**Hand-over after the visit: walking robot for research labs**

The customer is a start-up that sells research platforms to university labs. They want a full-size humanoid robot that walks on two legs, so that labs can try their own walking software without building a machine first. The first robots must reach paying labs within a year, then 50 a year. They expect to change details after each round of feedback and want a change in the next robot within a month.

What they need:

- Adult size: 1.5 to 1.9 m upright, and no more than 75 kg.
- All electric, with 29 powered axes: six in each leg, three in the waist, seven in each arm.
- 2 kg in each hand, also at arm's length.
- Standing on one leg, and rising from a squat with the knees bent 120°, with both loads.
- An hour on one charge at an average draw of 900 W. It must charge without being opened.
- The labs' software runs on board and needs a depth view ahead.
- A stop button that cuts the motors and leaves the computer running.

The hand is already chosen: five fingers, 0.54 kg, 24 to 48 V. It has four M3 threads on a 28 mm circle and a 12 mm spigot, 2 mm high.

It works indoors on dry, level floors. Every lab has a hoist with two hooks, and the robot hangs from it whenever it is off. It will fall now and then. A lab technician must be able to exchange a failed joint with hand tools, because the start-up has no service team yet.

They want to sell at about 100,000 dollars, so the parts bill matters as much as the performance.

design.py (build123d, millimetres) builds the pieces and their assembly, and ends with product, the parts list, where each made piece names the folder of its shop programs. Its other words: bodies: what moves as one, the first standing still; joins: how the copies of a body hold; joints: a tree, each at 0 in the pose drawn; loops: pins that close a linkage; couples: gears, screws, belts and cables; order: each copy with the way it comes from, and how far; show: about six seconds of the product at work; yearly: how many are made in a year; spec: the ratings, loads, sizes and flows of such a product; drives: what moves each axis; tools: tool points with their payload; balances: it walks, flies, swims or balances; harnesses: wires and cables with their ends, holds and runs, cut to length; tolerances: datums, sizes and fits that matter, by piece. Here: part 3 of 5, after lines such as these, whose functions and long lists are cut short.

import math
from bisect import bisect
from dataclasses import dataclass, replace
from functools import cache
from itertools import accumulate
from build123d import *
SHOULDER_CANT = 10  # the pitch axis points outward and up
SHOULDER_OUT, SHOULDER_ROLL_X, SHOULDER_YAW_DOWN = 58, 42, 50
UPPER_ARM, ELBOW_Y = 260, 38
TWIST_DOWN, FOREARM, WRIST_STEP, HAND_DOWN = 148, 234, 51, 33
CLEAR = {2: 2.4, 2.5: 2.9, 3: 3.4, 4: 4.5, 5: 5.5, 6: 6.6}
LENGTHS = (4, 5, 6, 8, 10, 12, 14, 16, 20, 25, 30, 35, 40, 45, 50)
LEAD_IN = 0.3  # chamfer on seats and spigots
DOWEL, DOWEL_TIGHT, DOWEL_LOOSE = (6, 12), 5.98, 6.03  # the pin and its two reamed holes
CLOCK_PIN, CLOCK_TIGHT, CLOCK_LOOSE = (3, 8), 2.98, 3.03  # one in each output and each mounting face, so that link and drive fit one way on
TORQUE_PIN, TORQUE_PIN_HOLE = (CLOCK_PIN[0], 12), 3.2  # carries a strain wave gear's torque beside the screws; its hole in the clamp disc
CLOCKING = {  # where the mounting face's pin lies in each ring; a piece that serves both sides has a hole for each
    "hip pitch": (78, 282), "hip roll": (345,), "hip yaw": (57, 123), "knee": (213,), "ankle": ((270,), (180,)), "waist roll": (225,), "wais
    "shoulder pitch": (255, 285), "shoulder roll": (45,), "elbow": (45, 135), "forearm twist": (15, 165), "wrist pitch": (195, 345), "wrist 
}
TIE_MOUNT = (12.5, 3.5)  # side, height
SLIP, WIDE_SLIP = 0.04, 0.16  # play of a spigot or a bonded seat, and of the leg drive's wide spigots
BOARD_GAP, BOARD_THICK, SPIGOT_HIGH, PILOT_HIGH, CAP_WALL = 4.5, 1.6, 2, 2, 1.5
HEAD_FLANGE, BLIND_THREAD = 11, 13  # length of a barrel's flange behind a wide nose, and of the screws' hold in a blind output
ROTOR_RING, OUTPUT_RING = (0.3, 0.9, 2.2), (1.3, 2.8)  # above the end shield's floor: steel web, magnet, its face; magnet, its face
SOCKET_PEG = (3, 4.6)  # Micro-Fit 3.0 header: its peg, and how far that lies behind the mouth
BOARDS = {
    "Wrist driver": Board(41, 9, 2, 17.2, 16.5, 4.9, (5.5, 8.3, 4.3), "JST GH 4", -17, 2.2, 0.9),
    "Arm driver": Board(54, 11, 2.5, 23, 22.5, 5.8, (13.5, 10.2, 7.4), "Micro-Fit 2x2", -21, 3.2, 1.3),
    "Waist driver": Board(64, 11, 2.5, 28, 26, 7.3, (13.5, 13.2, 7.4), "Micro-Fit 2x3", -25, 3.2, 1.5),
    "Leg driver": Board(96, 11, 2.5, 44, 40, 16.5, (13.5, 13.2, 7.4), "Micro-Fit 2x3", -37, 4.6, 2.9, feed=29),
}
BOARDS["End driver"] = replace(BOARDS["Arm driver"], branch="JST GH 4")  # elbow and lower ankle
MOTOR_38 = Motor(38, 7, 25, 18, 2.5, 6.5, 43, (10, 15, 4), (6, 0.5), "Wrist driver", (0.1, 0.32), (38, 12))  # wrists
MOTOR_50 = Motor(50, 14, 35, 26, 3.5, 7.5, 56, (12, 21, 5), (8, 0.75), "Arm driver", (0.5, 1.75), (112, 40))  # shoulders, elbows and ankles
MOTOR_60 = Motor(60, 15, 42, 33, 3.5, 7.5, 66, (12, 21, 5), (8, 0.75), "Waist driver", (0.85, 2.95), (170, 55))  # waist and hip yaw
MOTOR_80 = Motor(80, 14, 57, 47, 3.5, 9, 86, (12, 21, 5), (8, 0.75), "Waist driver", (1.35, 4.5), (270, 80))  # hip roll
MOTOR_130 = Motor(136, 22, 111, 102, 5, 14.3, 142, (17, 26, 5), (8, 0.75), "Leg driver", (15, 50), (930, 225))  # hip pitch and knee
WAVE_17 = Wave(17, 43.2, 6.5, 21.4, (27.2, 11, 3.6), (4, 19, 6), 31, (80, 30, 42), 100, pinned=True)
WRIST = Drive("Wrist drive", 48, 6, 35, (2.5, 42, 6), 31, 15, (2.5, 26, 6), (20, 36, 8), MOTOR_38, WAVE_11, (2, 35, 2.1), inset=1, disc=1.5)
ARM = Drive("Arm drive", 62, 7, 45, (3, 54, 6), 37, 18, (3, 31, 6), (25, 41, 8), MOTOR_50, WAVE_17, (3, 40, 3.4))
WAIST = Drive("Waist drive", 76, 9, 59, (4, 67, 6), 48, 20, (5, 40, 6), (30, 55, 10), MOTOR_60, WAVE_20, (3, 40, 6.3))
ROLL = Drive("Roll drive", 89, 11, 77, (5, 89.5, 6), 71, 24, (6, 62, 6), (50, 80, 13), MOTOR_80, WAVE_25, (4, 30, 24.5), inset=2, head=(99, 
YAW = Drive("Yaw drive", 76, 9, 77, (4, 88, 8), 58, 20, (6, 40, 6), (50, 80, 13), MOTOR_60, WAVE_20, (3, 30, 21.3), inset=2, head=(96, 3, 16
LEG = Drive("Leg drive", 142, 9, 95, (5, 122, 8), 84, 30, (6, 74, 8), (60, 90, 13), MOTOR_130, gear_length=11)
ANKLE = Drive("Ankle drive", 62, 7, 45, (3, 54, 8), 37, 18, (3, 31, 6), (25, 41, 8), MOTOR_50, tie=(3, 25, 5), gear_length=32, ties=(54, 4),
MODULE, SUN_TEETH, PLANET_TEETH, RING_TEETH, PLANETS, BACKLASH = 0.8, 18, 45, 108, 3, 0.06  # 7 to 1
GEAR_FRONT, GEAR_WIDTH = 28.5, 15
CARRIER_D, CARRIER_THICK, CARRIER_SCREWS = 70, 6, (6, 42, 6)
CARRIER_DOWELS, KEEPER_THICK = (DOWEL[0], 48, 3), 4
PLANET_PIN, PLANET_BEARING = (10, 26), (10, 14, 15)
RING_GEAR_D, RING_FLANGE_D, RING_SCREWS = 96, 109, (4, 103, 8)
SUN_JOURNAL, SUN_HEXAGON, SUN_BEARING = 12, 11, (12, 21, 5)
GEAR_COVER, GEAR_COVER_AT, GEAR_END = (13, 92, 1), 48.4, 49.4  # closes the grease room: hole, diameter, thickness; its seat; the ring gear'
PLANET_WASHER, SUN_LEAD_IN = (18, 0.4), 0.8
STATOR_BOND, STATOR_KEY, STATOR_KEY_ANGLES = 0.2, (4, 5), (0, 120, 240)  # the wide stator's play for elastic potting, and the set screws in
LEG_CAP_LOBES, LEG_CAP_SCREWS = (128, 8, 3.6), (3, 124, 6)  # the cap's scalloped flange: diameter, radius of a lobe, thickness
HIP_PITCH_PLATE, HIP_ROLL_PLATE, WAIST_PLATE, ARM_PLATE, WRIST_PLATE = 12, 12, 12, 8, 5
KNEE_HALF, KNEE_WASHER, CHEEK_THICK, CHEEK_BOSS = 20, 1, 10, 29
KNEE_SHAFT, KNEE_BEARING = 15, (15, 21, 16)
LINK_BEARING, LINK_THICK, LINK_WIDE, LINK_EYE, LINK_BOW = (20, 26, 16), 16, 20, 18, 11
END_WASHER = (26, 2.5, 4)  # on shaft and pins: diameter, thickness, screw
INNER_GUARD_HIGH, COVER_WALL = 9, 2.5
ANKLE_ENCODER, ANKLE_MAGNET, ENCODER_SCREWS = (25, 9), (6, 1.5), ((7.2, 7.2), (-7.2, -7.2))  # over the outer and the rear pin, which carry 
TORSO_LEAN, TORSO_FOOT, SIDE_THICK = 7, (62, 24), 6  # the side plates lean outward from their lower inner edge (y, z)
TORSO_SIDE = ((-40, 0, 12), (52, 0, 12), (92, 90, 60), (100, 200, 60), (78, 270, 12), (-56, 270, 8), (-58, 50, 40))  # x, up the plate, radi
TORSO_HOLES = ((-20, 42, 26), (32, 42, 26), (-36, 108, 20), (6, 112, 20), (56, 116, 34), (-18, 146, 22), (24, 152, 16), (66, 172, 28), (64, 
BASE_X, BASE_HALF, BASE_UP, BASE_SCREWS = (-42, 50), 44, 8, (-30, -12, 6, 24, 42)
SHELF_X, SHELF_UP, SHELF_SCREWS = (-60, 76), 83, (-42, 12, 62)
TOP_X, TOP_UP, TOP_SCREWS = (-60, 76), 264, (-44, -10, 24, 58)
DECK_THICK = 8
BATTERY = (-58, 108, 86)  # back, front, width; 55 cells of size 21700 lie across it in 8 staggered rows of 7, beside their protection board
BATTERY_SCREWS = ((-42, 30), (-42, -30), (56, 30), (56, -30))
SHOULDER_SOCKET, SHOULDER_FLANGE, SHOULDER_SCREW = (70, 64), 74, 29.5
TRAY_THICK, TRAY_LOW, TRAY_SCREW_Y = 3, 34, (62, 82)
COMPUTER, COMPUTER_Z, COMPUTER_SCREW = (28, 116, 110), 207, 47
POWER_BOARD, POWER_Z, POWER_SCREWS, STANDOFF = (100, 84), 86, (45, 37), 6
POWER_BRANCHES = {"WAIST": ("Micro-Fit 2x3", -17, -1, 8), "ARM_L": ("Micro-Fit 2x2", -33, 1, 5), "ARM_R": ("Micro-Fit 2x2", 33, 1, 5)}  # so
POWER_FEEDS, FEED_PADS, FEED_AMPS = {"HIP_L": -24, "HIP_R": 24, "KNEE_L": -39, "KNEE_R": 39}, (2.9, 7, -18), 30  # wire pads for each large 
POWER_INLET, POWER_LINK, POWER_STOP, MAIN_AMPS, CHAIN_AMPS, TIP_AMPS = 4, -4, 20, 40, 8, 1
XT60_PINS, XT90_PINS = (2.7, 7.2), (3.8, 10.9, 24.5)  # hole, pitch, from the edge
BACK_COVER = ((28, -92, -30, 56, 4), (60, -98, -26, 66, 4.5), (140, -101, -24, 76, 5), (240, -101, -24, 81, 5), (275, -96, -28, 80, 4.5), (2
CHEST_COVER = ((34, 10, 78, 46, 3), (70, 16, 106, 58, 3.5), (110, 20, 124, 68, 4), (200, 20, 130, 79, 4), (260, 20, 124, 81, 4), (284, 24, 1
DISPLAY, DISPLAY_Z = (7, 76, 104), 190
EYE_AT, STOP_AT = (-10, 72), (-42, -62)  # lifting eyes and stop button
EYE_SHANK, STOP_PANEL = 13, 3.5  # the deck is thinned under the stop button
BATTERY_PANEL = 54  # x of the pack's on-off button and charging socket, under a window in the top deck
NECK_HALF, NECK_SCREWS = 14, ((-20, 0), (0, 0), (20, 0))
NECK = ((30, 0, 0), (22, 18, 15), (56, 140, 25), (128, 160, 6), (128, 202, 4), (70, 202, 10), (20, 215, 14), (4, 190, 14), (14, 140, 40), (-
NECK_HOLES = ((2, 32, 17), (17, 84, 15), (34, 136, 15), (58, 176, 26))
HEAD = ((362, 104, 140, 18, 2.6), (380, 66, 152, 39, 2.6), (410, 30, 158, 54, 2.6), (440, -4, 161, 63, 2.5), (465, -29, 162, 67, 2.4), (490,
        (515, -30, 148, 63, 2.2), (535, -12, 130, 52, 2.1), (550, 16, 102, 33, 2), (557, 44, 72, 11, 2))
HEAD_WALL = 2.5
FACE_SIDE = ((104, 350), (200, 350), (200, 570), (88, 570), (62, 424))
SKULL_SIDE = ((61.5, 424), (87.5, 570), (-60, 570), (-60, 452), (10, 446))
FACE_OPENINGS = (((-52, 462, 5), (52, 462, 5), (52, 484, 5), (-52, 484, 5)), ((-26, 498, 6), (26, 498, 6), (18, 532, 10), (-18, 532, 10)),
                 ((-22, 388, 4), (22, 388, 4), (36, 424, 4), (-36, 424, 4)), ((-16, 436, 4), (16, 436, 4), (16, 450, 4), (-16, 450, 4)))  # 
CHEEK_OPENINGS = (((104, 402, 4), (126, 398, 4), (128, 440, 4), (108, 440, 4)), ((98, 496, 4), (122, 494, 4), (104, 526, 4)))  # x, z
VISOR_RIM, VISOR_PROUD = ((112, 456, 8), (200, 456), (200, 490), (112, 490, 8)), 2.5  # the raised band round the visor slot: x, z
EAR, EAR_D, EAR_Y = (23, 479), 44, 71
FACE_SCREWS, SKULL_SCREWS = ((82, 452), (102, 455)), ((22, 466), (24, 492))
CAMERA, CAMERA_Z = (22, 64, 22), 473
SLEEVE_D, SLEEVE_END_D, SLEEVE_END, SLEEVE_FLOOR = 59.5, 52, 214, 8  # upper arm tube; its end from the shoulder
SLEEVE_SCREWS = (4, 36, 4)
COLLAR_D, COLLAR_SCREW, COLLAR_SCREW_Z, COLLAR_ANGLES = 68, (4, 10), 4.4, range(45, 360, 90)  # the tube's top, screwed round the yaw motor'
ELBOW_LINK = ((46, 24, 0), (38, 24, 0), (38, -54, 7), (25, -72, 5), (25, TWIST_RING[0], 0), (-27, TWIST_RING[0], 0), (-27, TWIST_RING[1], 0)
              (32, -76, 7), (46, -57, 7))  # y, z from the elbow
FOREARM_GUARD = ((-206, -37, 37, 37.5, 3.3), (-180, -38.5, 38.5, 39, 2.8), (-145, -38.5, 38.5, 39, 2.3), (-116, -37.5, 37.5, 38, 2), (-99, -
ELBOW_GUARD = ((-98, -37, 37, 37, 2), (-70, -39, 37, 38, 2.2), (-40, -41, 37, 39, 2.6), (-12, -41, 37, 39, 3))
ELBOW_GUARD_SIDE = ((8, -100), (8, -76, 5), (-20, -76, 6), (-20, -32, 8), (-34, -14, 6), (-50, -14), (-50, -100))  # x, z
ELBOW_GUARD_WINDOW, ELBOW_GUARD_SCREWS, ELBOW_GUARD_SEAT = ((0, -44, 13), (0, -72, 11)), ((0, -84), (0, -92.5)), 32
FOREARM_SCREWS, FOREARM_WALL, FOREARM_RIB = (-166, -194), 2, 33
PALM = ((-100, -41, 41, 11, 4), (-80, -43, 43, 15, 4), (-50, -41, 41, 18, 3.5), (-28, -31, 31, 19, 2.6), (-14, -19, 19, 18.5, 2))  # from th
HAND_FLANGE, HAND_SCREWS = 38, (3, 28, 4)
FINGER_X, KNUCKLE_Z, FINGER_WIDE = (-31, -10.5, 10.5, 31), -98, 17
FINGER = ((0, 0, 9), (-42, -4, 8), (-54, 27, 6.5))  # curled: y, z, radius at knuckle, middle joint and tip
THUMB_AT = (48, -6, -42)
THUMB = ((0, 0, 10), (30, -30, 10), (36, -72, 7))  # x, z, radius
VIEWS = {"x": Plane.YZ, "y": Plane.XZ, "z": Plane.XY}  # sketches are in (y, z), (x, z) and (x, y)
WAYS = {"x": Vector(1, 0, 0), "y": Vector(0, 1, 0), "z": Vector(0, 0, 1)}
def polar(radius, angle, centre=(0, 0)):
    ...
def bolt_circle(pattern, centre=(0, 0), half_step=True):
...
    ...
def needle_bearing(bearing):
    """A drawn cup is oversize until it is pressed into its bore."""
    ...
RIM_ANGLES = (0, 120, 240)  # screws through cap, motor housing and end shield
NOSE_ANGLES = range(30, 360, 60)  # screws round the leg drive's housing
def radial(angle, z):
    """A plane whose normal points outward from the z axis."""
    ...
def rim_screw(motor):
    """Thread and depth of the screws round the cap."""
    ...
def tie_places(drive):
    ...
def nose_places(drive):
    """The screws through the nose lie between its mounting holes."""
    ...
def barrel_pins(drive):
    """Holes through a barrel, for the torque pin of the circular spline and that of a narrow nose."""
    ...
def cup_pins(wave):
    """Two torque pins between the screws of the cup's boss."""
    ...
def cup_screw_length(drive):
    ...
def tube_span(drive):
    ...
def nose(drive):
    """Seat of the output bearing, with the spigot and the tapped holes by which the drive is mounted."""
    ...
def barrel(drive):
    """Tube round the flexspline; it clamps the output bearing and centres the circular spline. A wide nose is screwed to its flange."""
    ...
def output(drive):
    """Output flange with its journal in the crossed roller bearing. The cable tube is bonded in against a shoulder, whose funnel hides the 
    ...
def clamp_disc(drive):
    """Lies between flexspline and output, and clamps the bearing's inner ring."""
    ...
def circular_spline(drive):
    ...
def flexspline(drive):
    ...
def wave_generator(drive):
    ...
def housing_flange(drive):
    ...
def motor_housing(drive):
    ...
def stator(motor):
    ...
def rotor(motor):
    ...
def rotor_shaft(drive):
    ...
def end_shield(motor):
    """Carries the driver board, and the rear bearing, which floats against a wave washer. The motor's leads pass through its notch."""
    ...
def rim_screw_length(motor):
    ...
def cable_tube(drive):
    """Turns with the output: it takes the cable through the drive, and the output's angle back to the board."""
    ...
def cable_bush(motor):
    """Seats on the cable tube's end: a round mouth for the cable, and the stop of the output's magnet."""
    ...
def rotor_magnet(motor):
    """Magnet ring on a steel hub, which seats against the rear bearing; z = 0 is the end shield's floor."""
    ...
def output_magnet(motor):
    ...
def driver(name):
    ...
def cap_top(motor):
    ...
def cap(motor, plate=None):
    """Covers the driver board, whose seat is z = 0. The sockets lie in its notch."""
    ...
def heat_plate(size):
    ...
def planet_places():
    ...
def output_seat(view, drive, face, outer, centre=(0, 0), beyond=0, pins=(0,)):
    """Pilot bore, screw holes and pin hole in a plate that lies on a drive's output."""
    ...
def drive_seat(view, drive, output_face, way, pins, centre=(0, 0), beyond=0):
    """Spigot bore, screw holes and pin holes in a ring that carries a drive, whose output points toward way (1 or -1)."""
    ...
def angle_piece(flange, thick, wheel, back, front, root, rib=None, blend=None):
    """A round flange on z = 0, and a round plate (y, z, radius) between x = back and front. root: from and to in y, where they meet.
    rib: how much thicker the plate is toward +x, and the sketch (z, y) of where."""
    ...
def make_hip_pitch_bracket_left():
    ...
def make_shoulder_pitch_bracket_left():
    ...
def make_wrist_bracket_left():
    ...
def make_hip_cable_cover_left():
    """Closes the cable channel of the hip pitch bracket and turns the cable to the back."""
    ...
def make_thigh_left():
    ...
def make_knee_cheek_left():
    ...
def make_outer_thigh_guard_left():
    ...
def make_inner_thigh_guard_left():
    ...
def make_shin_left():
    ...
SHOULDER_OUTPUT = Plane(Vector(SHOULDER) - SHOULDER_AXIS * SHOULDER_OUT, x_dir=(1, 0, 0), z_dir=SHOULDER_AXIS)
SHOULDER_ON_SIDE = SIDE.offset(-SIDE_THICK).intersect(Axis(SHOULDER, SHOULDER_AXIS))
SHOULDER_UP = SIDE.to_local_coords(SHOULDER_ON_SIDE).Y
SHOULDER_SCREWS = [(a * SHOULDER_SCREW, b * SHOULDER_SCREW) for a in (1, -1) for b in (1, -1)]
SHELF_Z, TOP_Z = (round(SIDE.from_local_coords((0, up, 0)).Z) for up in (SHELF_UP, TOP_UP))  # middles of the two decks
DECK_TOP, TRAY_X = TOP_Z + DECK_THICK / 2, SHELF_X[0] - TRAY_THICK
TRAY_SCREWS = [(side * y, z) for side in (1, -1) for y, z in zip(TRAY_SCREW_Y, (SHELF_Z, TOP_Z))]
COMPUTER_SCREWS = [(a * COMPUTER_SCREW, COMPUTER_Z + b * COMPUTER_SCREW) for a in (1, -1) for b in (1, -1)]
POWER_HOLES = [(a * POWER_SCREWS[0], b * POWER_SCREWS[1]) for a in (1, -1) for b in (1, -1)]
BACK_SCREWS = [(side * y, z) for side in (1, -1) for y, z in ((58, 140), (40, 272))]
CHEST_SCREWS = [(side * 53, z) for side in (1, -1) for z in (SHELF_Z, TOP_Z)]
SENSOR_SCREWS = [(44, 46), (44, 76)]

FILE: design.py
def side_plane(side):
    """The inner face of the left (1) or right (-1) plate: x forward, its normal toward -y."""
    return Plane((0, side * TORSO_FOOT[0], TORSO_FOOT[1]), x_dir=(1, 0, 0), z_dir=(0, *polar(-1, -side * TORSO_LEAN)))


def side_y(z):
    return TORSO_FOOT[0] + (z - TORSO_FOOT[1]) * math.tan(math.radians(TORSO_LEAN))


def side_screws(xs, up):
    for side in (1, -1):
        tapped(side_plane(side), [(x, up) for x in xs], 4, -side, side * 8.2)


def make_torso_base():
    """Ring on the waist yaw drive, with a wing up to each side plate."""
    low, high = TORSO_FOOT[1], TORSO_FOOT[1] + 2 * BASE_UP
    with BuildPart() as part:
        pad("x", both_halves(((0, 1, 0), (BASE_HALF, 1, 6), (side_y(low), low, 0), (side_y(high), high, 0), (49, high, 0), (49, 22, 7), (42.5, WAIST.face, 6.2), (0, WAIST.face, 0))), *BASE_X)
        drive_seat("z", WAIST, 0, -1, CLOCKING["waist yaw"])
        side_screws(BASE_SCREWS, BASE_UP)
    return part.part


def deck(middle, span, screws, up, tray_y):
    low, high = middle - DECK_THICK / 2, middle + DECK_THICK / 2
    pad("x", outline((side_y(low), low), (side_y(high), high), (-side_y(high), high), (-side_y(low), low)), *span)
    side_screws(screws, up)
    tapped("x", [(tray_y, middle), (-tray_y, middle)], 4, span[0], span[0] + 7)
    tapped("x", [p for p in CHEST_SCREWS if p[1] == middle], 3, span[1], span[1] - 5.5)


def make_battery_shelf():
    with BuildPart() as part:
        deck(SHELF_Z, SHELF_X, SHELF_SCREWS, SHELF_UP, TRAY_SCREW_Y[0])
        pocket("z", [box(-48, 6, -59, 59, 12), box(18, 62, -48, 48, 10)], 0, TOP_Z)
    return part.part


def make_top_deck():
    low = DECK_TOP - DECK_THICK
    with BuildPart() as part:
        deck(TOP_Z, TOP_X, TOP_SCREWS, TOP_UP, TRAY_SCREW_Y[1])
        counterbored("z", BATTERY_SCREWS, 4, DECK_TOP, low)
        counterbored("z", NECK_SCREWS, 4, low, DECK_TOP)
        holes("z", [EYE_AT, (EYE_AT[0], -EYE_AT[1])], 8, low, DECK_TOP)
        holes("z", SENSOR_SCREWS, 3, low, DECK_TOP)
        holes("z", [STOP_AT], 16.2, low, DECK_TOP)
        holes("z", [STOP_AT], 28, low, DECK_TOP - STOP_PANEL)
        pocket("z", box(BATTERY_PANEL - 12, BATTERY_PANEL + 12, -21, 21, 6.5), low, DECK_TOP)
    return part.part


def make_torso_side_left():
    """In the plate's own plane: its inner face is z = 0."""
    with BuildPart() as part:
        pad("z", outline(*TORSO_SIDE), -SIDE_THICK, 0)
        pocket("z", [disc(d, (x, up)) for x, up, d in TORSO_HOLES], -SIDE_THICK, 0)
        pocket("z", belt((0, SHOULDER_UP + 1, 33), (0, SHOULDER_UP - 3, 33)), -SIDE_THICK, 0)
        for xs, up in ((BASE_SCREWS, BASE_UP), (SHELF_SCREWS, SHELF_UP), (TOP_SCREWS, TOP_UP)):
            counterbored("z", [(x, up) for x in xs], 4, -SIDE_THICK, 0)
        holes("z", [(x, SHOULDER_UP + up) for x, up in SHOULDER_SCREWS], CLEAR[5], -SIDE_THICK, 0)
    return part.part


def make_shoulder_socket():
    """Cup round the shoulder pitch drive, in that drive's coordinates; its slanted foot lies on the side plate."""
    outside, bore = SHOULDER_SOCKET
    deep = (SHOULDER_OUTPUT.origin - SHOULDER_ON_SIDE).length
    foot, half = Plane((0, 0, -deep), x_dir=(1, 0, 0), z_dir=(0, *polar(1, 90 - SHOULDER_CANT - TORSO_LEAN))), SHOULDER_FLANGE / 2
    with BuildPart() as part:
        pad("z", disc(outside), -deep - 20, -1)
        pad("z", box(-half, half, -half, half, 7), -deep - 20, -deep + 22)
        pocket(foot, disc(200), -40, 0)
        holes("z", [(0, 0)], bore, -deep - 20, -ARM.face)
        drive_seat("z", ARM, 0, 1, CLOCKING["shoulder pitch"])
        tapped(foot, SHOULDER_SCREWS, 5, -1, 6)
    return part.part


def make_electronics_tray():
    with BuildPart() as part:
        pad("z", both_halves(((0, TRAY_LOW, 0), (54, TRAY_LOW, 8), (side_y(SHELF_Z) - 2, SHELF_Z - 10, 10), (side_y(DECK_TOP), DECK_TOP + 2, 5), (0, DECK_TOP + 2, 0))), 0, TRAY_THICK)
        holes("z", TRAY_SCREWS, CLEAR[4], 0, TRAY_THICK)
        holes("z", COMPUTER_SCREWS + BACK_SCREWS + [(y, POWER_Z + z) for y, z in POWER_HOLES], 3, 0, TRAY_THICK)
        pocket("z", [box(-36, 36, COMPUTER_Z - 38, COMPUTER_Z + 38, 10), box(62, 74, 152, 186, 5), box(-74, -62, 152, 186, 5)], 0, TRAY_THICK)
    return part.part


def feed_pads(name):
    """Plus, then ground."""
    return [(POWER_FEEDS[name] + side * FEED_PADS[1] / 2, FEED_PADS[2]) for side in (1, -1)]


def make_power_board():
    wide, high = POWER_BOARD
    with BuildPart() as part:
        pad("z", box(-wide / 2, wide / 2, -high / 2, high / 2), 0, BOARD_THICK)
        holes("z", POWER_HOLES, 3.2, 0, BOARD_THICK)
        holes("z", [(x, edge * (high / 2 - SOCKET_PEG[1])) for _, x, edge, _ in POWER_BRANCHES.values()], SOCKET_PEG[0], 0, BOARD_THICK)
        holes("z", [(POWER_INLET + side * XT90_PINS[1] / 2, XT90_PINS[2] - high / 2) for side in (1, -1)], XT90_PINS[0], 0, BOARD_THICK)
        holes("z", [p for name in POWER_FEEDS for p in feed_pads(name)], FEED_PADS[0], 0, BOARD_THICK)
    return part.part


def make_standoff():
    with BuildPart() as part:
        pad("z", hexagon(5.5), 0, STANDOFF)
        pad("z", disc(3), -TRAY_THICK, 0)
        holes("z", [(0, 0)], 3, 0.8, STANDOFF)
    return part.part


def screw_towers(view, places, rows, wall):
    """Hollow posts (u, v, face, way) from the face that a shell is screwed to, out to the shell; each screw lies at the bottom of its post."""
    posts, bores = [], []
    for u, v, face, way in places:
        start = VIEWS[view].from_local_coords((u, v, 0)) + WAYS[view] * face
        base = Plane(start, z_dir=WAYS[view] * way)
        rim = [skin(rows, wall / 2).find_intersection_points(Axis(base.from_local_coords((*polar(5, a), 0)), base.z_dir)) for a in (0, 120, 240)]
        a, b, c = (max((hit[0] for hit in hits), key=base.z_dir.dot) for hits in rim)
        posts.append(Solid.make_cylinder(5.25, 90, base).split(Plane(a, z_dir=(b - a).cross(c - a)), Keep.BOTTOM))
        bores.append(Solid.make_cylinder(CLEAR[3] / 2, 9, base).fuse(Solid.make_cylinder(3.4, 90, base.offset(COVER_WALL))))
    add(posts, clean=False)
    add(bores, mode=Mode.SUBTRACT, clean=False)


def make_back_cover():
    with BuildPart() as part:
        add(skin(BACK_COVER))
        add(skin(BACK_COVER, COVER_WALL), mode=Mode.SUBTRACT)
        trim("y", box(-150, TRAY_X, 0, 400))
        screw_towers("x", [(*p, TRAY_X, -1) for p in BACK_SCREWS], BACK_COVER, COVER_WALL)
        pocket("x", box(-46, 46, COMPUTER_Z - 48, COMPUTER_Z + 28, 6), -150, -85)  # the computer's fins breathe here
        pocket("x", [box(-30, 30, z, z + 4, 1.9) for z in range(66, 120, 11)], -150, -85)
        pocket("x", box(-14, 14, 280, 300), TRAY_X - 20, TRAY_X)  # cable ways
        pocket("x", [box(-50, 50, 10, 40), box(52, 90, 52, 74, 4), box(-90, -52, 52, 74, 4)], TRAY_X - 27, TRAY_X)
        holes("x", TRAY_SCREWS, 10, TRAY_X - 3, TRAY_X)
    return part.part


def make_chest_cover():
    thick, wide, high = DISPLAY
    with BuildPart() as part:
        add(skin(CHEST_COVER))
        add(skin(CHEST_COVER, COVER_WALL), mode=Mode.SUBTRACT)
        trim("y", outline((52, 20), (200, 20), (200, 320), (TOP_X[1], 320), (TOP_X[1], 90)))
        screw_towers("x", [(*p, TOP_X[1], 1) for p in CHEST_SCREWS], CHEST_COVER, COVER_WALL)
        frame = lambda more: box(-wide / 2 - more, wide / 2 + more, DISPLAY_Z - high / 2 - more, DISPLAY_Z + high / 2 + more, 3)
        add(prism("x", frame(3), DISPLAY_X - 2.5, 150) & skin(CHEST_COVER, COVER_WALL / 2))
        pocket("x", frame(0.3), DISPLAY_X, 150)
        pocket("x", frame(-5), DISPLAY_X - 3, 150)
    return part.part


DISPLAY_X = 121


def make_display():
    thick, wide, high = DISPLAY
    with BuildPart() as part:
        pad("x", box(-wide / 2, wide / 2, -high / 2, high / 2, 3), 0, thick)
    return part.part


def make_battery():
    back, front, wide = BATTERY
    low, top = SHELF_Z + DECK_THICK / 2 + 0.6, DECK_TOP - DECK_THICK  # it hangs from the top deck, just clear of the shelf
    with BuildPart() as part:
        pad("y", outline((back, low, 3), (front, low, 10), (front, top, 22), (back, top, 3)), -wide / 2, wide / 2)
        tapped("z", BATTERY_SCREWS, 4, top, top - 7)
        holes("z", [(BATTERY_PANEL, 11)], 14, top - 1, top)
        pocket("z", box(BATTERY_PANEL - 8, BATTERY_PANEL + 8, -13.2, -4.8, 1), top - 8, top)  # XT60
    return part.part


def make_computer():
    thick, wide, high = COMPUTER
    screws = [(y, z - COMPUTER_Z) for y, z in COMPUTER_SCREWS]
    with BuildPart() as part:
        pad("z", box(-wide / 2, wide / 2, -high / 2, high / 2, 8), 0, thick)
        pocket("z", [box(u - 2, u + 2, -high, high) for u in range(-36, 37, 8)], thick - 5, thick)
        holes("z", screws, CLEAR[3], 0, thick)
        holes("z", screws, 8, 5, thick)
    return part.part


def make_inertial_sensor():
    with BuildPart() as part:
        pad("z", box(-11, 11, -19, 19, 3), 0, 3)
        pad("z", box(-11, 11, -11, 11, 1), 3, 11)
        holes("z", [(0, 15), (0, -15)], CLEAR[3], 0, 3)
    return part.part


def make_stop_button():
    with BuildPart() as part:
        turned((0, -26), (14, -26), (14, -13), (16, -13), (16, 0), (20, 0), (20, 4), (13, 4), (13, 9), (26, 9), (26, 17, 3), (0, 17))
    return part.part

def make_lifting_eye():
    with BuildPart() as part:  # DIN 580 M8
        turned((0, -EYE_SHANK), (8, -EYE_SHANK), (8, 0), (20, 0), (20, 3), (13, 6), (0, 6))
        with Locations(Location((0, 0, 19), (90, 0, 0))):
            Torus(14, 4)
    return part.part


# ================================================================ head
def make_neck():
    with BuildPart() as part:
        pad("y", Pos(0, DECK_TOP) * outline(*NECK), -NECK_HALF, NECK_HALF)
        pocket("y", [disc(d, (x, DECK_TOP + z)) for x, z, d in NECK_HOLES], -NECK_HALF, NECK_HALF)
        tapped("z", NECK_SCREWS[::2], 4, DECK_TOP, DECK_TOP + 8.2)
        tapped("z", NECK_SCREWS[1:2], 4, DECK_TOP, DECK_TOP + 8.2)
        for side in (1, -1):
            tapped("y", FACE_SCREWS + SKULL_SCREWS, 3, side * NECK_HALF, side * (NECK_HALF - 5.5))
        tapped("x", [(8, CAMERA_Z), (-8, CAMERA_Z)], 3, NECK[3][0], NECK[3][0] - 6)
    return part.part


def head_shell(side_view, screws, raised):
    add(skin(HEAD))
    add(raised)
    add(skin(HEAD, HEAD_WALL), mode=Mode.SUBTRACT)
    trim("y", outline(*side_view))
    screw_towers("y", [(*p, side * NECK_HALF, side) for p in screws for side in (1, -1)], HEAD, HEAD_WALL)


def make_face_shell():
    with BuildPart() as part:
        _, back, front, half, fullness = HEAD[4]
        band = Solid.extrude(Face(section(HEAD[3][0], back, front + VISOR_PROUD, half + VISOR_PROUD, fullness)), (0, 0, 60))
        head_shell(FACE_SIDE, FACE_SCREWS, band & prism("y", outline(*VISOR_RIM), -90, 90))
        pocket("x", [outline(*opening) for opening in FACE_OPENINGS], 108, 200)
        pocket("y", [outline(*opening) for opening in CHEEK_OPENINGS], -90, 90)
    return part.part


def make_skull_shell():
    with BuildPart() as part:
        ears = prism("y", disc(EAR_D, EAR), -EAR_Y, EAR_Y)
        head_shell(SKULL_SIDE, SKULL_SCREWS, ears.fillet(3, ears.edges().filter_by(GeomType.CIRCLE)))
        pocket("y", belt((51, 481, 3), (62, 482, 4)), -90, 90)
    return part.part


def make_camera():
    deep, wide, high = CAMERA
    with BuildPart() as part:
        pad("x", box(-wide / 2, wide / 2, -high / 2, high / 2, 9), 0, deep)
        holes("x", [(-22, 0), (22, 0)], 10, deep - 1, deep)
        holes("x", [(8, 0), (-8, 0)], CLEAR[3], 0, deep)
        holes("x", [(8, 0), (-8, 0)], 6.5, 4, deep)
    return part.part


# ================================================================ arm
YAW_MOTOR = SHOULDER_YAW_DOWN + ARM.joint  # from the shoulder
YAW_BOARD = SHOULDER_YAW_DOWN + ARM.joint + MOTOR_50.seat


def make_upper_arm():
    """A tube over the shoulder yaw drive's motor, in place of its cap; z runs down from the shoulder.
    Its collar seats on the motor housing's flange, and four countersunk screws take the arm's torque without play."""
    board, (screw, at) = BOARDS["Arm driver"], rim_screw(MOTOR_50)
    seat, floor = MOTOR_50.body + SLIP, SLEEVE_END - SLEEVE_FLOOR
    top, step = YAW_MOTOR - 3, YAW_MOTOR + housing_flange(ARM)
    with BuildPart() as part:
        turned((seat, step, LEAD_IN), (ARM.od + SLIP, step), (ARM.od + SLIP, top, LEAD_IN), (COLLAR_D, top, 1), (COLLAR_D, step + 3), (SLEEVE_D, step + 10), (SLEEVE_D, YAW_BOARD + 14),
               (SLEEVE_END_D, SLEEVE_END, 0.5), (18, SLEEVE_END, LEAD_IN), (18, floor), (SLEEVE_END_D - 3, floor), (seat, YAW_BOARD + 12))
        with Locations(*(radial(angle, YAW_MOTOR + COLLAR_SCREW_Z).offset(COLLAR_D / 2) for angle in COLLAR_ANGLES)):
            CounterSinkHole(CLEAR[COLLAR_SCREW[0]] / 2, 1.12 * COLLAR_SCREW[0], 5, counter_sink_angle=90)
        holes("z", bolt_circle(SLEEVE_SCREWS), SLEEVE_SCREWS[0], floor, SLEEVE_END)
        half = board.socket_y + board.socket[1] / 2 + 2
        pocket("x", box(-half, half, YAW_BOARD + 0.5, YAW_BOARD + 14, 3.2), 0, SLEEVE_D)
        pocket("x", box(-9, 9, YAW_BOARD + 19, YAW_BOARD + 35, 5), 0, SLEEVE_D)  # the cable comes out here
        for angle in RIM_ANGLES:
            holes(radial(angle, YAW_BOARD + at - MOTOR_50.seat), [(0, 0)], screw + 0.2, 20, SLEEVE_D)
    return part.part


def make_elbow_mount():
    """Under the upper arm (z = 0, z runs down), with the ring of the elbow drive."""
    back, front, deep = ELBOW_Y - ARM.face, ELBOW_Y - 1, UPPER_ARM - SLEEVE_END
    with BuildPart() as part:
        angle_piece(SLEEVE_END_D / 2 - 1, ARM_PLATE, (0, deep, ARM.ring), back, front, (-18, 18))
        pad("z", disc(18 - SLIP), -PILOT_HIGH, 0)
        counterbored("z", bolt_circle(SLEEVE_SCREWS), SLEEVE_SCREWS[0], ARM_PLATE, 0)
        drive_seat("x", ARM, ELBOW_Y, 1, CLOCKING["elbow"], (0, deep))
    return part.part


def make_elbow_link():
    """From the elbow's output down to the ring of the forearm twist drive, in the forearm's coordinates."""
    low, wide = -TWIST_DOWN - 4, WRIST.ring + 1
    with BuildPart() as part:
        pad("x", outline(*ELBOW_LINK), -30, 30)
        trim("y", both_halves(((0, low, 0), (wide, low, 0), (wide, low + 11, 0), (12, low + 36, 20), (12, -50, 40), (21, -10, 20), (21, 21, 20), (0, 21, 0))))
        pocket("z", box(-34, 34, -34, 34) - belt((0, 0, WRIST.ring), (-12, 32, 0), (12, 32, 0)), low, -100)
        output_seat("y", ARM, ELBOW_Y, ELBOW_Y + ARM_PLATE, pins=(0, 180))
        drive_seat("z", WRIST, -TWIST_DOWN, -1, CLOCKING["forearm twist"])
        holes("y", ELBOW_GUARD_SCREWS, 3, 0, ELBOW_GUARD_SEAT)
    return part.part


def make_elbow_guard_left():
    """Carries the forearm guard's line on to the point of the elbow."""
    with BuildPart() as part:
        add(skin(ELBOW_GUARD))
        add(skin(ELBOW_GUARD, FOREARM_WALL, False) - prism("y", box(-7, 9, -110, -79), ELBOW_GUARD_SEAT, 50), mode=Mode.SUBTRACT)
        trim("y", outline(*ELBOW_GUARD_SIDE))
        pocket("x", belt(*ELBOW_GUARD_WINDOW), -60, 0)
        holes("y", ELBOW_GUARD_SCREWS, CLEAR[3], 0, 50)
        holes("y", ELBOW_GUARD_SCREWS, 6.5, ELBOW_GUARD_SEAT + COVER_WALL, 50)
    return part.part


def make_forearm_guard():
    with BuildPart() as part:
        add(skin(FOREARM_GUARD))
        add(skin(FOREARM_GUARD, FOREARM_WALL, False), mode=Mode.SUBTRACT)
        screw_towers("y", [(0, z, FOREARM_RIB, 1) for z in FOREARM_SCREWS], FOREARM_GUARD, FOREARM_WALL)
        pocket("y", [disc(12, (0, -180)), belt((0, -114, 4), (0, -142, 6))], -60, 60)
        pocket("x", [disc(9, (0, -116)), belt((0, -138, 4), (0, -160, 5)), disc(16, (0, -186))], -60, 60)
    return part.part


def make_palm_left():
    """Bought hand: the flange is z = 0, the back of the hand is toward +y."""
    x, y, z = THUMB_AT
    with BuildPart() as part:
        add(skin(PALM))
        turned((0, PILOT_HIGH), (12 - SLIP, PILOT_HIGH), (12 - SLIP, 0), (HAND_FLANGE + 1, 0), (HAND_FLANGE + 1, -16), (0, -16))
        pocket("y", [box(u - FINGER_WIDE / 2 - 0.2, u + FINGER_WIDE / 2 + 0.2, KNUCKLE_Z - 10, KNUCKLE_Z + 10) for u in FINGER_X], -30, 30)
        pad("x", disc(4, (0, KNUCKLE_Z)), -41, 41)
        pad("z", box(30, x + 6, y - 6, y + 6, 5), z + 12.2, z + 16)  # the thumb swings on a post
        pad("z", disc(4, (x, y)), z + 4, z + 13)
        holes("z", [(x, y)], 27, z - 24, z + 12.2)
        pad("z", disc(4, (x, y)), z + 9, z + 13)
        tapped("z", bolt_circle(HAND_SCREWS), HAND_SCREWS[0], 0, -6.2)
    return part.part


def digit(view, joints, wide):
    """Two phalanges with rounded edges, and the hole of the first joint."""
    with BuildPart() as part:
        for k, (a, b) in enumerate(zip(joints, joints[1:])):
            half = wide / 2 - k
            bone = prism(view, belt(a, (*b[:2], b[2] + 0.5 - k / 2)), -half, half)
            add(bone.fillet(3, [e for e in bone.edges() if abs(abs(e.center().dot(WAYS[view])) - half) < 0.01]))
        holes(view, [(0, 0)], 4.1, -wide, wide)
    return part.part


def make_finger():
    return digit("x", FINGER, FINGER_WIDE)


def make_thumb():
    return digit("y", ((0, 0, 7), *THUMB[1:]), FINGER_WIDE - 2)


def make_thumb_base():
    half = FINGER_WIDE / 2 - 0.8
    with BuildPart() as part:
        pad("y", belt((0, 0, 6), (-6, 12, 0), (6, 12, 0)), -half - 2, half + 2)
        pocket("y", box(-7, 7, -7, 8.5), -half, half)
        pad("y", disc(4), -half, half)
        holes("z", [(0, 0)], 4.1, 8.8, 12)
    return part.part


def make_tie_mount():
    """The cable lies along x on its bridge."""
    half, high = TIE_MOUNT[0] / 2, TIE_MOUNT[1]
    with BuildPart() as part:
        pad("z", box(-half, half, -half, half, 1.5), 0, 1)
        pad("y", outline((-5, 1), (5, 1), (3, high), (-3, high)), -2.5, 2.5)
        pocket("y", box(-1.7, 1.7, 1, high - 1), -half, half)
    return part.part


def nut(thread, across, high):
    with BuildPart() as part:
        pad("z", hexagon(across), 0, high)
        holes("z", [(0, 0)], thread, 0, high)
    return part.part


# ================================================================ pieces that are a size of a family, or the mirror of another
def make_wrist_drive_nose():
    return nose(WRIST)


def make_wrist_drive_barrel():
    return barrel(WRIST)


def make_wrist_drive_output():
    return output(WRIST)


def make_wrist_drive_clamp_disc():
    return clamp_disc(WRIST)


def make_wrist_drive_motor_housing():
    return motor_housing(WRIST)


def make_wrist_drive_rotor_shaft():
    return rotor_shaft(WRIST)


def make_wrist_drive_end_shield():
    return end_shield(MOTOR_38)


def make_wrist_drive_cap():
    return cap(MOTOR_38)


def make_circular_spline_11():
    return circular_spline(WRIST)


def make_flexspline_11():
    return flexspline(WRIST)


def make_wave_generator_11():
    return wave_generator(WRIST)


def make_arm_drive_nose():
    return nose(ARM)


def make_arm_drive_barrel():
    return barrel(ARM)


def make_arm_drive_output():
    return output(ARM)


def make_arm_drive_clamp_disc():
    return clamp_disc(ARM)


def make_arm_drive_motor_housing():
    return motor_housing(ARM)


def make_arm_drive_rotor_shaft():
    return rotor_shaft(ARM)


def make_arm_drive_end_shield():
    return end_shield(MOTOR_50)


def make_arm_drive_cap():
    return cap(MOTOR_50)


def make_circular_spline_17():
    return circular_spline(ARM)


def make_flexspline_17():
    return flexspline(ARM)


def make_wave_generator_17():
    return wave_generator(ARM)


def make_waist_drive_nose():
    return nose(WAIST)


def make_waist_drive_barrel():
    return barrel(WAIST)


def make_waist_drive_output():
    return output(WAIST)


def make_waist_drive_clamp_disc():
    return clamp_disc(WAIST)


def make_waist_drive_motor_housing():
    return motor_housing(WAIST)


def make_waist_drive_rotor_shaft():
    return rotor_shaft(WAIST)


def make_waist_drive_end_shield():
    return end_shield(MOTOR_60)


def make_waist_drive_cap():
    return cap(MOTOR_60)


def make_circular_spline_20():
    return circular_spline(WAIST)


def make_flexspline_20():
    return flexspline(WAIST)


def make_wave_generator_20():
    return wave_generator(WAIST)


def make_roll_drive_nose():
    return nose(ROLL)


def make_roll_drive_barrel():
    return barrel(ROLL)


def make_roll_drive_output():
    return output(ROLL)


def make_roll_drive_clamp_disc():
    return clamp_disc(ROLL)


def make_roll_drive_motor_housing():
    return motor_housing(ROLL)


def make_roll_drive_rotor_shaft():
    return rotor_shaft(ROLL)


def make_roll_drive_end_shield():
    return end_shield(MOTOR_80)


def make_roll_drive_cap():
    return cap(MOTOR_80)


def make_circular_spline_25():
    return circular_spline(ROLL)


def make_flexspline_25():
    return flexspline(ROLL)


def make_wave_generator_25():
    return wave_generator(ROLL)


def make_yaw_drive_nose():
    return nose(YAW)


def make_yaw_drive_barrel():
    return barrel(YAW)


def make_yaw_drive_output():
    return output(YAW)


def make_yaw_drive_clamp_disc():
    return clamp_disc(YAW)


def make_yaw_drive_tube():
    return cable_tube(YAW)


def make_cable_bush():
    return cable_bush(MOTOR_50)


def make_small_cable_bush():
    return cable_bush(MOTOR_38)


def make_wave_washer():
    return wave_washer(MOTOR_50.bearing)


def make_small_wave_washer():
    return wave_washer(MOTOR_38.bearing)


def make_clocking_pin():
    return dowel_pin(*CLOCK_PIN)


def make_torque_pin():
    return dowel_pin(*TORQUE_PIN)


def make_wrist_drive_tube():
    return cable_tube(WRIST)


def make_arm_drive_tube():
    return cable_tube(ARM)


def make_waist_drive_tube():
    return cable_tube(WAIST)


def make_roll_drive_tube():
    return cable_tube(ROLL)


def make_leg_drive_tube():
    return cable_tube(LEG)


def make_ankle_drive_tube():
    return cable_tube(ANKLE)


def make_stator_38():
    return stator(MOTOR_38)


def make_rotor_38():
    return rotor(MOTOR_38)


def make_stator_50():
    return stator(MOTOR_50)


def make_rotor_50():
    return rotor(MOTOR_50)


def make_stator_60():
    return stator(MOTOR_60)


def make_rotor_60():
    return rotor(MOTOR_60)


def make_stator_80():
    return stator(MOTOR_80)


def make_rotor_80():
    return rotor(MOTOR_80)


def make_stator_136():
    return stator(MOTOR_130)


def make_rotor_136():
    return rotor(MOTOR_130)


def make_crossed_roller_bearing_20_outer_ring():
    return outer_ring(WRIST.bearing)


def make_crossed_roller_bearing_20_inner_ring():
    return inner_ring(WRIST.bearing)


def make_crossed_roller_bearing_25_outer_ring():
    return outer_ring(ARM.bearing)


def make_crossed_roller_bearing_25_inner_ring():
    return inner_ring(ARM.bearing)


def make_crossed_roller_bearing_30_outer_ring():
    return outer_ring(WAIST.bearing)


def make_crossed_roller_bearing_30_inner_ring():
    return inner_ring(WAIST.bearing)


def make_crossed_roller_bearing_50_outer_ring():
    return outer_ring(ROLL.bearing)


def make_crossed_roller_bearing_50_inner_ring():
    return inner_ring(ROLL.bearing)


def make_crossed_roller_bearing_60_outer_ring():
    return outer_ring(LEG.bearing)


def make_crossed_roller_bearing_60_inner_ring():
    return inner_ring(LEG.bearing)


def make_ball_bearing_10_outer_ring():
    return outer_ring(MOTOR_38.bearing)


def make_ball_bearing_10_inner_ring():
    return inner_ring(MOTOR_38.bearing)


def make_ball_bearing_12_outer_ring():
    return outer_ring(SUN_BEARING)


def make_ball_bearing_12_inner_ring():
    return inner_ring(SUN_BEARING)


def make_ball_bearing_17_outer_ring():
    return outer_ring(MOTOR_130.bearing)


def make_ball_bearing_17_inner_ring():
    return inner_ring(MOTOR_130.bearing)


def make_small_rotor_magnet():
    return rotor_magnet(MOTOR_38)


def make_middle_rotor_magnet():
    return rotor_magnet(MOTOR_50)


def make_large_rotor_magnet():
    return rotor_magnet(MOTOR_130)


def make_small_output_magnet():
    return output_magnet(MOTOR_38)


def make_output_magnet():
    return output_magnet(MOTOR_50)


def make_wrist_driver():
    return driver("Wrist driver")


def make_arm_driver():
    return driver("Arm driver")


def make_end_driver():
    return driver("End driver")


def make_waist_driver():
    return driver("Waist driver")


def make_leg_driver():
    return driver("Leg driver")


def make_leg_drive_output():
    return output(LEG)


def make_leg_drive_cap():
    return cap(MOTOR_130, "Leg")


def make_leg_drive_heat_plate():
    return heat_plate("Leg")


def make_ankle_drive_cap():
    return cap(MOTOR_50, "Ankle")


def make_ankle_drive_heat_plate():
    return heat_plate("Ankle")


def make_planet_pin():
    return dowel_pin(*PLANET_PIN)


def make_planet_needle_bearing():
    return needle_bearing(PLANET_BEARING)


def make_knee_needle_bearing():
    return needle_bearing(KNEE_BEARING)


def make_link_needle_bearing():
    return needle_bearing(LINK_BEARING)


def make_hip_pitch_bracket_right():
    return right_hand(make_hip_pitch_bracket_left())


def make_hip_cable_cover_right():
    return right_hand(make_hip_cable_cover_left())


def make_thigh_right():
    return right_hand(make_thigh_left())


def make_knee_cheek_right():
    return right_hand(make_knee_cheek_left())


def make_outer_thigh_guard_right():
    return right_hand(make_outer_thigh_guard_left())


def make_inner_thigh_guard_right():
    return right_hand(make_inner_thigh_guard_left())


def make_shin_right():
    return right_hand(make_shin_left())


def make_dowel():
    return dowel_pin(*DOWEL)


def make_ankle_magnet():
    return ring(0, ANKLE_MAGNET[0], 0, ANKLE_MAGNET[1])


def make_knee_thrust_washer():
    return ring(KNEE_SHAFT + 0.1, 28, 0, KNEE_WASHER)


def make_torso_side_right():
    return right_hand(make_torso_side_left())


def make_stop_button_nut():
    return nut(16, 19, 3)


def make_shoulder_pitch_bracket_right():
    return right_hand(make_shoulder_pitch_bracket_left())


def make_elbow_guard_right():
    return right_hand(make_elbow_guard_left())


def make_wrist_bracket_right():
    return right_hand(make_wrist_bracket_left())


def make_palm_right():
    return right_hand(make_palm_left())


# ================================================================ where each copy lies, and when it goes in
PLACES, BODIES = {}, {"pelvis": []}
JOINS, JOINTS, COUPLES, LOOPS, DRIVES, TOOLS, MODULES, FRAMES = [], [], [], [], [], [], {}, {}
X, Y, Z = Vector(1, 0, 0), Vector(0, 1, 0), Vector(0, 0, 1)
SIDES = {1: "left", -1: "right"}
HANDED = ("Hip pitch bracket", "Hip cable cover", "Thigh", "Knee cheek", "Outer thigh guard", "Inner thigh guard", "Shin", "Torso side", "Shoulder pitch bracket", "Elbow guard",
          "Wrist bracket", "Palm")
TURNED_OVER = {  # pieces that serve both sides, turned round
    **dict.fromkeys(("Hip guard", "Shoulder socket", "Elbow link", "Forearm guard", "Finger"), Rot(0, 0, 180)),
    "Ankle encoder": Rot(0, 0, 90), "Long ankle rod": Rot(180, 0, 0), "Knee link": Pos(0, 0, LINK_THICK) * Rot(180, 0, 0)}
FLIP = Rot(180, 0, 0)


def frame(origin, z, x):
    return Plane(origin, x_dir=x, z_dir=z).location


def swing(at, axis, angle):
    return Pos(at) * Location((0, 0, 0), tuple(axis), angle) * Pos(-Vector(at))


def spot(place, *point):
    return (place * Pos(*point)).position


def heading(place, way=Z):
    return spot(place, *way) - place.position


def numbers(vector, side=1):
    return [round(vector.X, 5), round(side * vector.Y, 5), round(vector.Z, 5)]


class Bench:
    """A group that is built aside. Places are given for the left side; a bench with side -1 mirrors them."""

    def __init__(self, name, side=1):
        self.name, self.side, self.steps = name, side, []

    def copy(self, piece, body, place):
        if self.side < 0:
            place = frame(*(numbers(v, -1) for v in (place.position, heading(place), heading(place, X)))) * TURNED_OVER.get(piece, Location())
        piece += f" {SIDES[self.side]}" * (piece in HANDED)
        PLACES.setdefault(piece, []).append(place)
        BODIES.setdefault(body, []).append(f"{piece}-{len(PLACES[piece])}")
        return BODIES[body][-1]

    def step(self, copies, way=None, travel=60):
        how = {} if way is None else {"path": [numbers(w, self.side) for w in way]} if isinstance(way, list) else {"from": numbers(way, self.side), "travel": travel}
        self.steps.append({"put": list(copies), **how})

    def put(self, piece, body, place, way=None, travel=60, join=None):
        name = self.copy(piece, body, place)
        self.step([name], way, travel)
        if join:
            JOINS.append([name, *join])
        return name

    def take(self, other, way=None, travel=60):
        self.steps.append({"group": other.name, "steps": other.steps})
        self.step(["@" + other.name], way, travel)

    def bearing(self, piece, place, way, travel, outer, inner):
        """Both rings go in together; outer and inner are the bodies that they belong to."""
        rings = self.copy(f"{piece} outer ring", outer, place), self.copy(f"{piece} inner ring", inner, place)
        self.step(rings, way, travel)
        return rings

    def screws(self, kind, thread, length, body, place, points=((0, 0),), further=0):
        """Screws whose heads bear on z = 0 of place."""
        self.step([self.copy(f"{kind} screw M{thread}x{length}", body, place * Pos(*p)) for p in points], heading(place), length + thread + 4 + further)

    def dowels(self, body, place, points, tight_in, piece="Dowel", length=DOWEL[1]):
        """Pins that stand half out of the face z = 0 of place."""
        pins = [self.copy(piece, body, place * Pos(*p, -length / 2)) for p in points]
        self.step(pins, heading(place), length)
        JOINS.extend([pin, tight_in, "press"] for pin in pins)

    def torque_pins(self, body, place, tight_in, points=((0, 0),)):
        self.dowels(body, place, points, tight_in, "Torque pin", TORQUE_PIN[1])

    def end_washer(self, body, place):
        self.put("End washer", body, place, heading(place), 15)
        self.screws("Countersunk", END_WASHER[2], 10, body, place * Pos(0, 0, END_WASHER[1]))

    def mount_screws(self, drive, body, case):
        thread = drive.mount[0]
        room = drive.race - 1 - sunk(thread) + drive.bearing[2] - 2
        self.screws("Cap", thread, max(n for n in LENGTHS if n <= room + 0.25), body, case * Pos(0, 0, -1 - sunk(thread)), bolt_circle(drive.mount))

    def output_screws(self, drive, body, out, thick, further=0):
        thread = drive.output[0]
        under, hold = thick - sunk(thread), BLIND_THREAD + 0.1 if drive.blind else drive.race - 0.7
        self.screws("Cap", thread, max(n for n in LENGTHS if n <= under + hold), body, out * Pos(0, 0, under), bolt_circle(drive.output), further)

    def hinge(self, name, on, moves, at, axis, span=None, pose=0.0):
        JOINTS.append({"name": name, "type": "hinge", "on": on, "moves": moves, "at": numbers(at, self.side), "axis": numbers(axis * self.side, self.side),
                       **({"range": [round(limit - pose, 1) for limit in span]} if span else {})})


def sized(piece, motor):
    return f"Small {piece}" if motor is MOTOR_38 else piece.capitalize()


def close_drive(bench, drive, deep, inner, fixed, moving, spinning, shaft, shield, flange, kind):
    """The last steps of every drive: cable tube, encoder magnets, driver and cap."""
    motor, board, back = drive.motor, BOARDS[drive.motor.board], heading(deep)
    size = {MOTOR_38: "Small", MOTOR_130: "Large"}.get(motor, "Middle")
    floor, seat = drive.joint + motor.floor, deep * Pos(0, 0, drive.joint + motor.seat)
    tube = bench.put(f"{drive.name} tube", moving, inner * Pos(0, 0, tube_span(drive)[0]), back, 110, (flange, "glue"))
    bench.put(f"{size} rotor magnet", spinning, deep * Pos(0, 0, floor), back, 15, (shaft, "glue"))
    mouth = Bench(bench.name + " mouth", bench.side)
    bush = mouth.put(sized("cable bush", motor), moving, inner * Pos(0, 0, floor + OUTPUT_RING[1]), join=(tube, "glue"))
    magnet = mouth.put(sized("output magnet", motor), moving, inner * Pos(0, 0, floor), -back, 10, (bush, "glue"))
    bench.take(mouth, back, 15)
    JOINS.append([magnet, tube, "glue"])
    pcb = bench.put("End driver" if "elbow" in bench.name or "lower ankle" in bench.name else motor.board, fixed, seat, back, 15)
    posts = [(0, board.screw_y), (0, -board.screw_y)]
    if drive is not LEG:
        bench.screws("Cap", board.screw, 6, fixed, seat * Pos(0, 0, BOARD_THICK), posts)
    cover = bench.put(kind, fixed, deep * Pos(0, 0, -SHOULDER_YAW_DOWN) if kind == "Upper arm" else seat, back, 40)
    if drive in (LEG, ANKLE):
        bench.put(f"{drive.name} heat plate", fixed, seat * Pos(0, 0, cap_top(motor) - 0.6), back, 10, (cover, "glue"))
    if drive is LEG:
        bench.screws("Cap", board.screw, 10, fixed, seat * Pos(0, 0, cap_top(motor) - 4), posts)
        bench.screws("Button", LEG_CAP_SCREWS[0], 6, fixed, seat * Pos(0, 0, LEG_CAP_LOBES[2] - BOARD_GAP), bolt_circle(LEG_CAP_SCREWS))
    else:
        screw, at = rim_screw(motor)
        outside = SLEEVE_D / 2 if kind == "Upper arm" else motor.body / 2 + 0.1 + CAP_WALL
        for angle in RIM_ANGLES:
            bench.screws("Button", screw, rim_screw_length(motor), fixed, deep * radial(angle, drive.joint + at).location * Pos(0, 0, outside))
    if kind == "Upper arm":
        for angle in COLLAR_ANGLES:
            bench.screws("Countersunk", *COLLAR_SCREW, fixed, deep * radial(angle, drive.joint + COLLAR_SCREW_Z).location * Pos(0, 0, COLLAR_D / 2))
    return pcb, cover, seat


def small_drive(bench, drive, deep, inner, fixed, moving, spinning):
    """Motor half and gear half of a strain wave or ankle drive. Gives stator, rotor, shaft, end shield, output, and the gearing's input and output."""
    motor, back, at = drive.motor, heading(deep), lambda z: deep * Pos(0, 0, drive.joint + z)
    half, ball = drive.motor_of or drive.name, f"Ball bearing {motor.bearing[0]}"
    housing = bench.put(f"{half} motor housing", fixed, at(0))
    front = bench.bearing(ball, at(motor.wall - motor.bearing[2]), back, 50, fixed, spinning)
    coils = bench.put(f"Stator {motor.od}", fixed, at(motor.stack_front), back, 45, (housing, "glue"))
    shaft = bench.put(f"{half} rotor shaft", spinning, at(0), back, 60, (front[1], "press"))
    magnets = bench.put(f"Rotor {motor.od}", spinning, at(motor.stack_front), back, 45, (shaft, "glue"))
    rear = bench.bearing(ball, at(motor.rear), back, 25, fixed, spinning)
    lid = Bench(bench.name + " end", bench.side)  # the shield goes on blind, so its spring is tacked into the seat first
    shield = lid.put(f"{half} end shield", fixed, at(0))
    lid.put(sized("wave washer", motor), fixed, at(motor.rear + motor.bearing[2]), -back, 15, (shield, "glue"))
    bench.take(lid, back, 25)
    JOINS.extend([[front[0], housing, "glue"], [rear[1], shaft, "press"]])
    closing = [(*drive.tie, tie_places(drive))] + ([(*drive.head[1:], sunk(drive.head[1]), nose_places(drive))] if drive.head else [])

    def close(thread, length, depth, places):
        bench.screws("Cap", thread, length, fixed, deep * Pos(0, 0, drive.face + depth) * FLIP, places)

    if drive is ANKLE:
        parts = bench.copy("Ankle gear case", fixed, deep), bench.copy("Ankle gear carrier", moving, inner), bench.copy("Ankle gear sun", spinning, at(-WAVE_17.width))
        bench.step(parts, -back, 20)
        JOINS.append([parts[2], shaft, "glue"])
        flange, pair = parts[1], [parts[2], parts[1]]
    else:
        wave, gears = drive.wave, Bench(bench.name + " gearing", bench.side)
        generator = bench.put(f"Wave generator {wave.size}", spinning, at(-wave.width), -back, 20, (shaft, "glue"))
        spline = bench.put(f"Circular spline {wave.size}", fixed, at(-wave.width), -back, 20)
        case = gears.put(f"{drive.name} nose", fixed, deep)
        rollers = gears.bearing(f"Crossed roller bearing {drive.bearing[0]}", deep * Pos(0, 0, drive.race), back, 20, fixed, moving)
        flange = gears.put(f"{drive.name} output", moving, inner, -back, 30, (rollers[1], "press"))
        JOINS.append([rollers[0], case, "press"])
        if wave.pinned:
            in_spline, in_nose = barrel_pins(drive)
            bench.torque_pins(fixed, at(-wave.width) * Pos(*in_spline) * FLIP, spline)
            gears.torque_pins(moving, inner * Pos(0, 0, drive.race + drive.bearing[2]), flange, cup_pins(wave))
            if not drive.head:  # in the hole that the clocking pin leaves free
                gears.torque_pins(fixed, deep * Pos(*in_nose, drive.race + drive.bearing[2] - 1.5), case)
        gears.put(f"{drive.name} clamp disc", moving, inner * Pos(0, 0, drive.race + drive.bearing[2]), back, 15)
        if drive.head:  # these screws lie behind the wide bearing
            bench.put(f"{drive.name} barrel", fixed, deep, -back, 15)
            close(*closing[0])
        else:
            gears.put(f"{drive.name} barrel", fixed, deep, back, 15)
        cup = gears.put(f"Flexspline {wave.size}", moving, inner * Pos(0, 0, drive.cup_face), back, 30)
        gears.screws("Cap", wave.screws[0], cup_screw_length(drive), moving, inner * Pos(0, 0, drive.cup_face + wave.boss[2]), bolt_circle(wave.screws))
        bench.take(gears, -back, 20)
        pair = [generator, cup]
    close(*closing[-1])
    return coils, magnets, shaft, shield, flange, pair

def leg_drive(bench, name, deep, inner, fixed, moving, spinning, axis):
    """The wide motor, with a planetary stage inside its rotor."""
    motor, back, at = MOTOR_130, heading(deep), lambda z: deep * Pos(0, 0, LEG.joint + z)
    turn = (deep.inverse() * inner).orientation.Z
    fast = deep * Rot(0, 0, turn * (1 + RING_TEETH / SUN_TEETH))
    housing = bench.put("Leg drive housing", fixed, at(0))
    coils = bench.put(f"Stator {motor.od}", fixed, at(motor.stack_front), -back, 55, (housing, "glue"))
    for angle in STATOR_KEY_ANGLES:
        bench.screws("Set", *STATOR_KEY, fixed, at(0) * radial(angle, motor.stack_front + motor.stack / 2).location * Pos(0, 0, LEG.od / 2))
    rear = bench.bearing(f"Ball bearing {motor.bearing[0]}", at(motor.stack_back + 1), -back, 55, fixed, spinning)
    spinner, gears = Bench(bench.name + " rotor", bench.side), Bench(bench.name + " gearing", bench.side)
    bell = spinner.put("Rotor bell", spinning, fast)
    magnets = spinner.put(f"Rotor {motor.od}", spinning, at(motor.stack_front), back, 40, (bell, "glue"))
    bench.take(spinner, -back, 60)
    case = gears.put("Leg drive nose", fixed, deep)
    rollers = gears.bearing(f"Crossed roller bearing {LEG.bearing[0]}", deep * Pos(0, 0, LEG.face), back, 20, fixed, moving)
    flange = gears.put("Leg drive output", moving, inner, -back, 30, (rollers[1], "press"))
    plate = inner * Pos(0, 0, LEG.face + LEG.bearing[2])
    annulus = gears.put("Ring gear", fixed, deep, back, 15)
    gears.screws("Cap", RING_SCREWS[0], 14, fixed, deep * Pos(0, 0, LEG.face + sunk(RING_SCREWS[0])) * FLIP, bolt_circle(RING_SCREWS, half_step=False))
    gears.dowels(moving, plate, bolt_circle(CARRIER_DOWELS), flange)
    pinion = Bench(bench.name + " sun", bench.side)  # a flat ram presses the bearing on, flush with the sun's end
    sun = pinion.put("Sun", spinning, fast)
    front = pinion.bearing(f"Ball bearing {SUN_JOURNAL}", plate * Pos(0, 0, -SUN_BEARING[2]), -back, 15, moving, spinning)
    gears.take(pinion, back, 40)  # pressed in by a sleeve that passes over the teeth and bears on the outer ring
    carrier = gears.put("Planet carrier", moving, plate, back, 30)
    gears.screws("Countersunk", CARRIER_SCREWS[0], 16, moving, plate * Pos(0, 0, CARRIER_THICK), bolt_circle(CARRIER_SCREWS))
    pins = [gears.copy("Planet pin", moving, plate * Pos(*p)) for p in planet_places()]
    gears.step(pins, back, 30)

    def washers(where, on, z, way):  # bonded, so that the planets slide on them and not they on the carrier
        three = [where.copy("Planet washer", moving, inner * Pos(*p, z)) for p in planet_places()]
        where.step(three, way, 30)
        JOINS.extend([washer, on, "glue"] for washer in three)

    washers(gears, carrier, GEAR_FRONT - 0.5, back)
    for k, point in enumerate(planet_places()):
        wheel, body = Bench(f"{bench.name} planet {k + 1}", bench.side), f"{name} planet {k + 1}"
        place = inner * Pos(*point, GEAR_FRONT) * Rot(0, 0, 360 / PLANETS * k - turn * RING_TEETH / PLANET_TEETH)
        planet = wheel.put("Planet", body, place)
        wheel.put("Planet needle bearing", body, place, back, 20, (planet, "press"))
        gears.take(wheel, back, 35)
        bench.hinge(body, moving, body, place.position, axis)
        COUPLES.append({"follows": body, "drive": name, "ratio": -RING_TEETH / PLANET_TEETH, "between": [planet, annulus], "planet": True})
    behind = GEAR_FRONT + GEAR_WIDTH + 0.5
    lid = Bench(bench.name + " keeper", bench.side)
    keeper = lid.put("Carrier ring", moving, inner * Pos(0, 0, behind))
    washers(lid, keeper, behind - PLANET_WASHER[1], -back)
    gears.take(lid, back, 20)
    gears.put("Sun seal", spinning, fast * Pos(0, 0, behind), back, 20, (sun, "press"))
    gears.put("Gear cover", fixed, deep * Pos(0, 0, GEAR_COVER_AT), back, 20, (annulus, "glue"))  # greased for life
    JOINS.extend([[rear[0], housing, "press"], [rear[1], bell, "press"], [rollers[0], case, "press"], [front[0], flange, "press"], [sun, front[1], "press"],
                  [sun, bell, "glue"], *([pin, other, "press"] for pin in pins for other in (carrier, keeper))])
    bench.take(gears, -back, 55)
    for angle in NOSE_ANGLES:
        bench.screws("Button", 3, 8, fixed, deep * radial(angle, LEG.joint + 5).location * Pos(0, 0, LEG.od / 2))
    return coils, magnets, bell, housing, flange, [sun, planet]
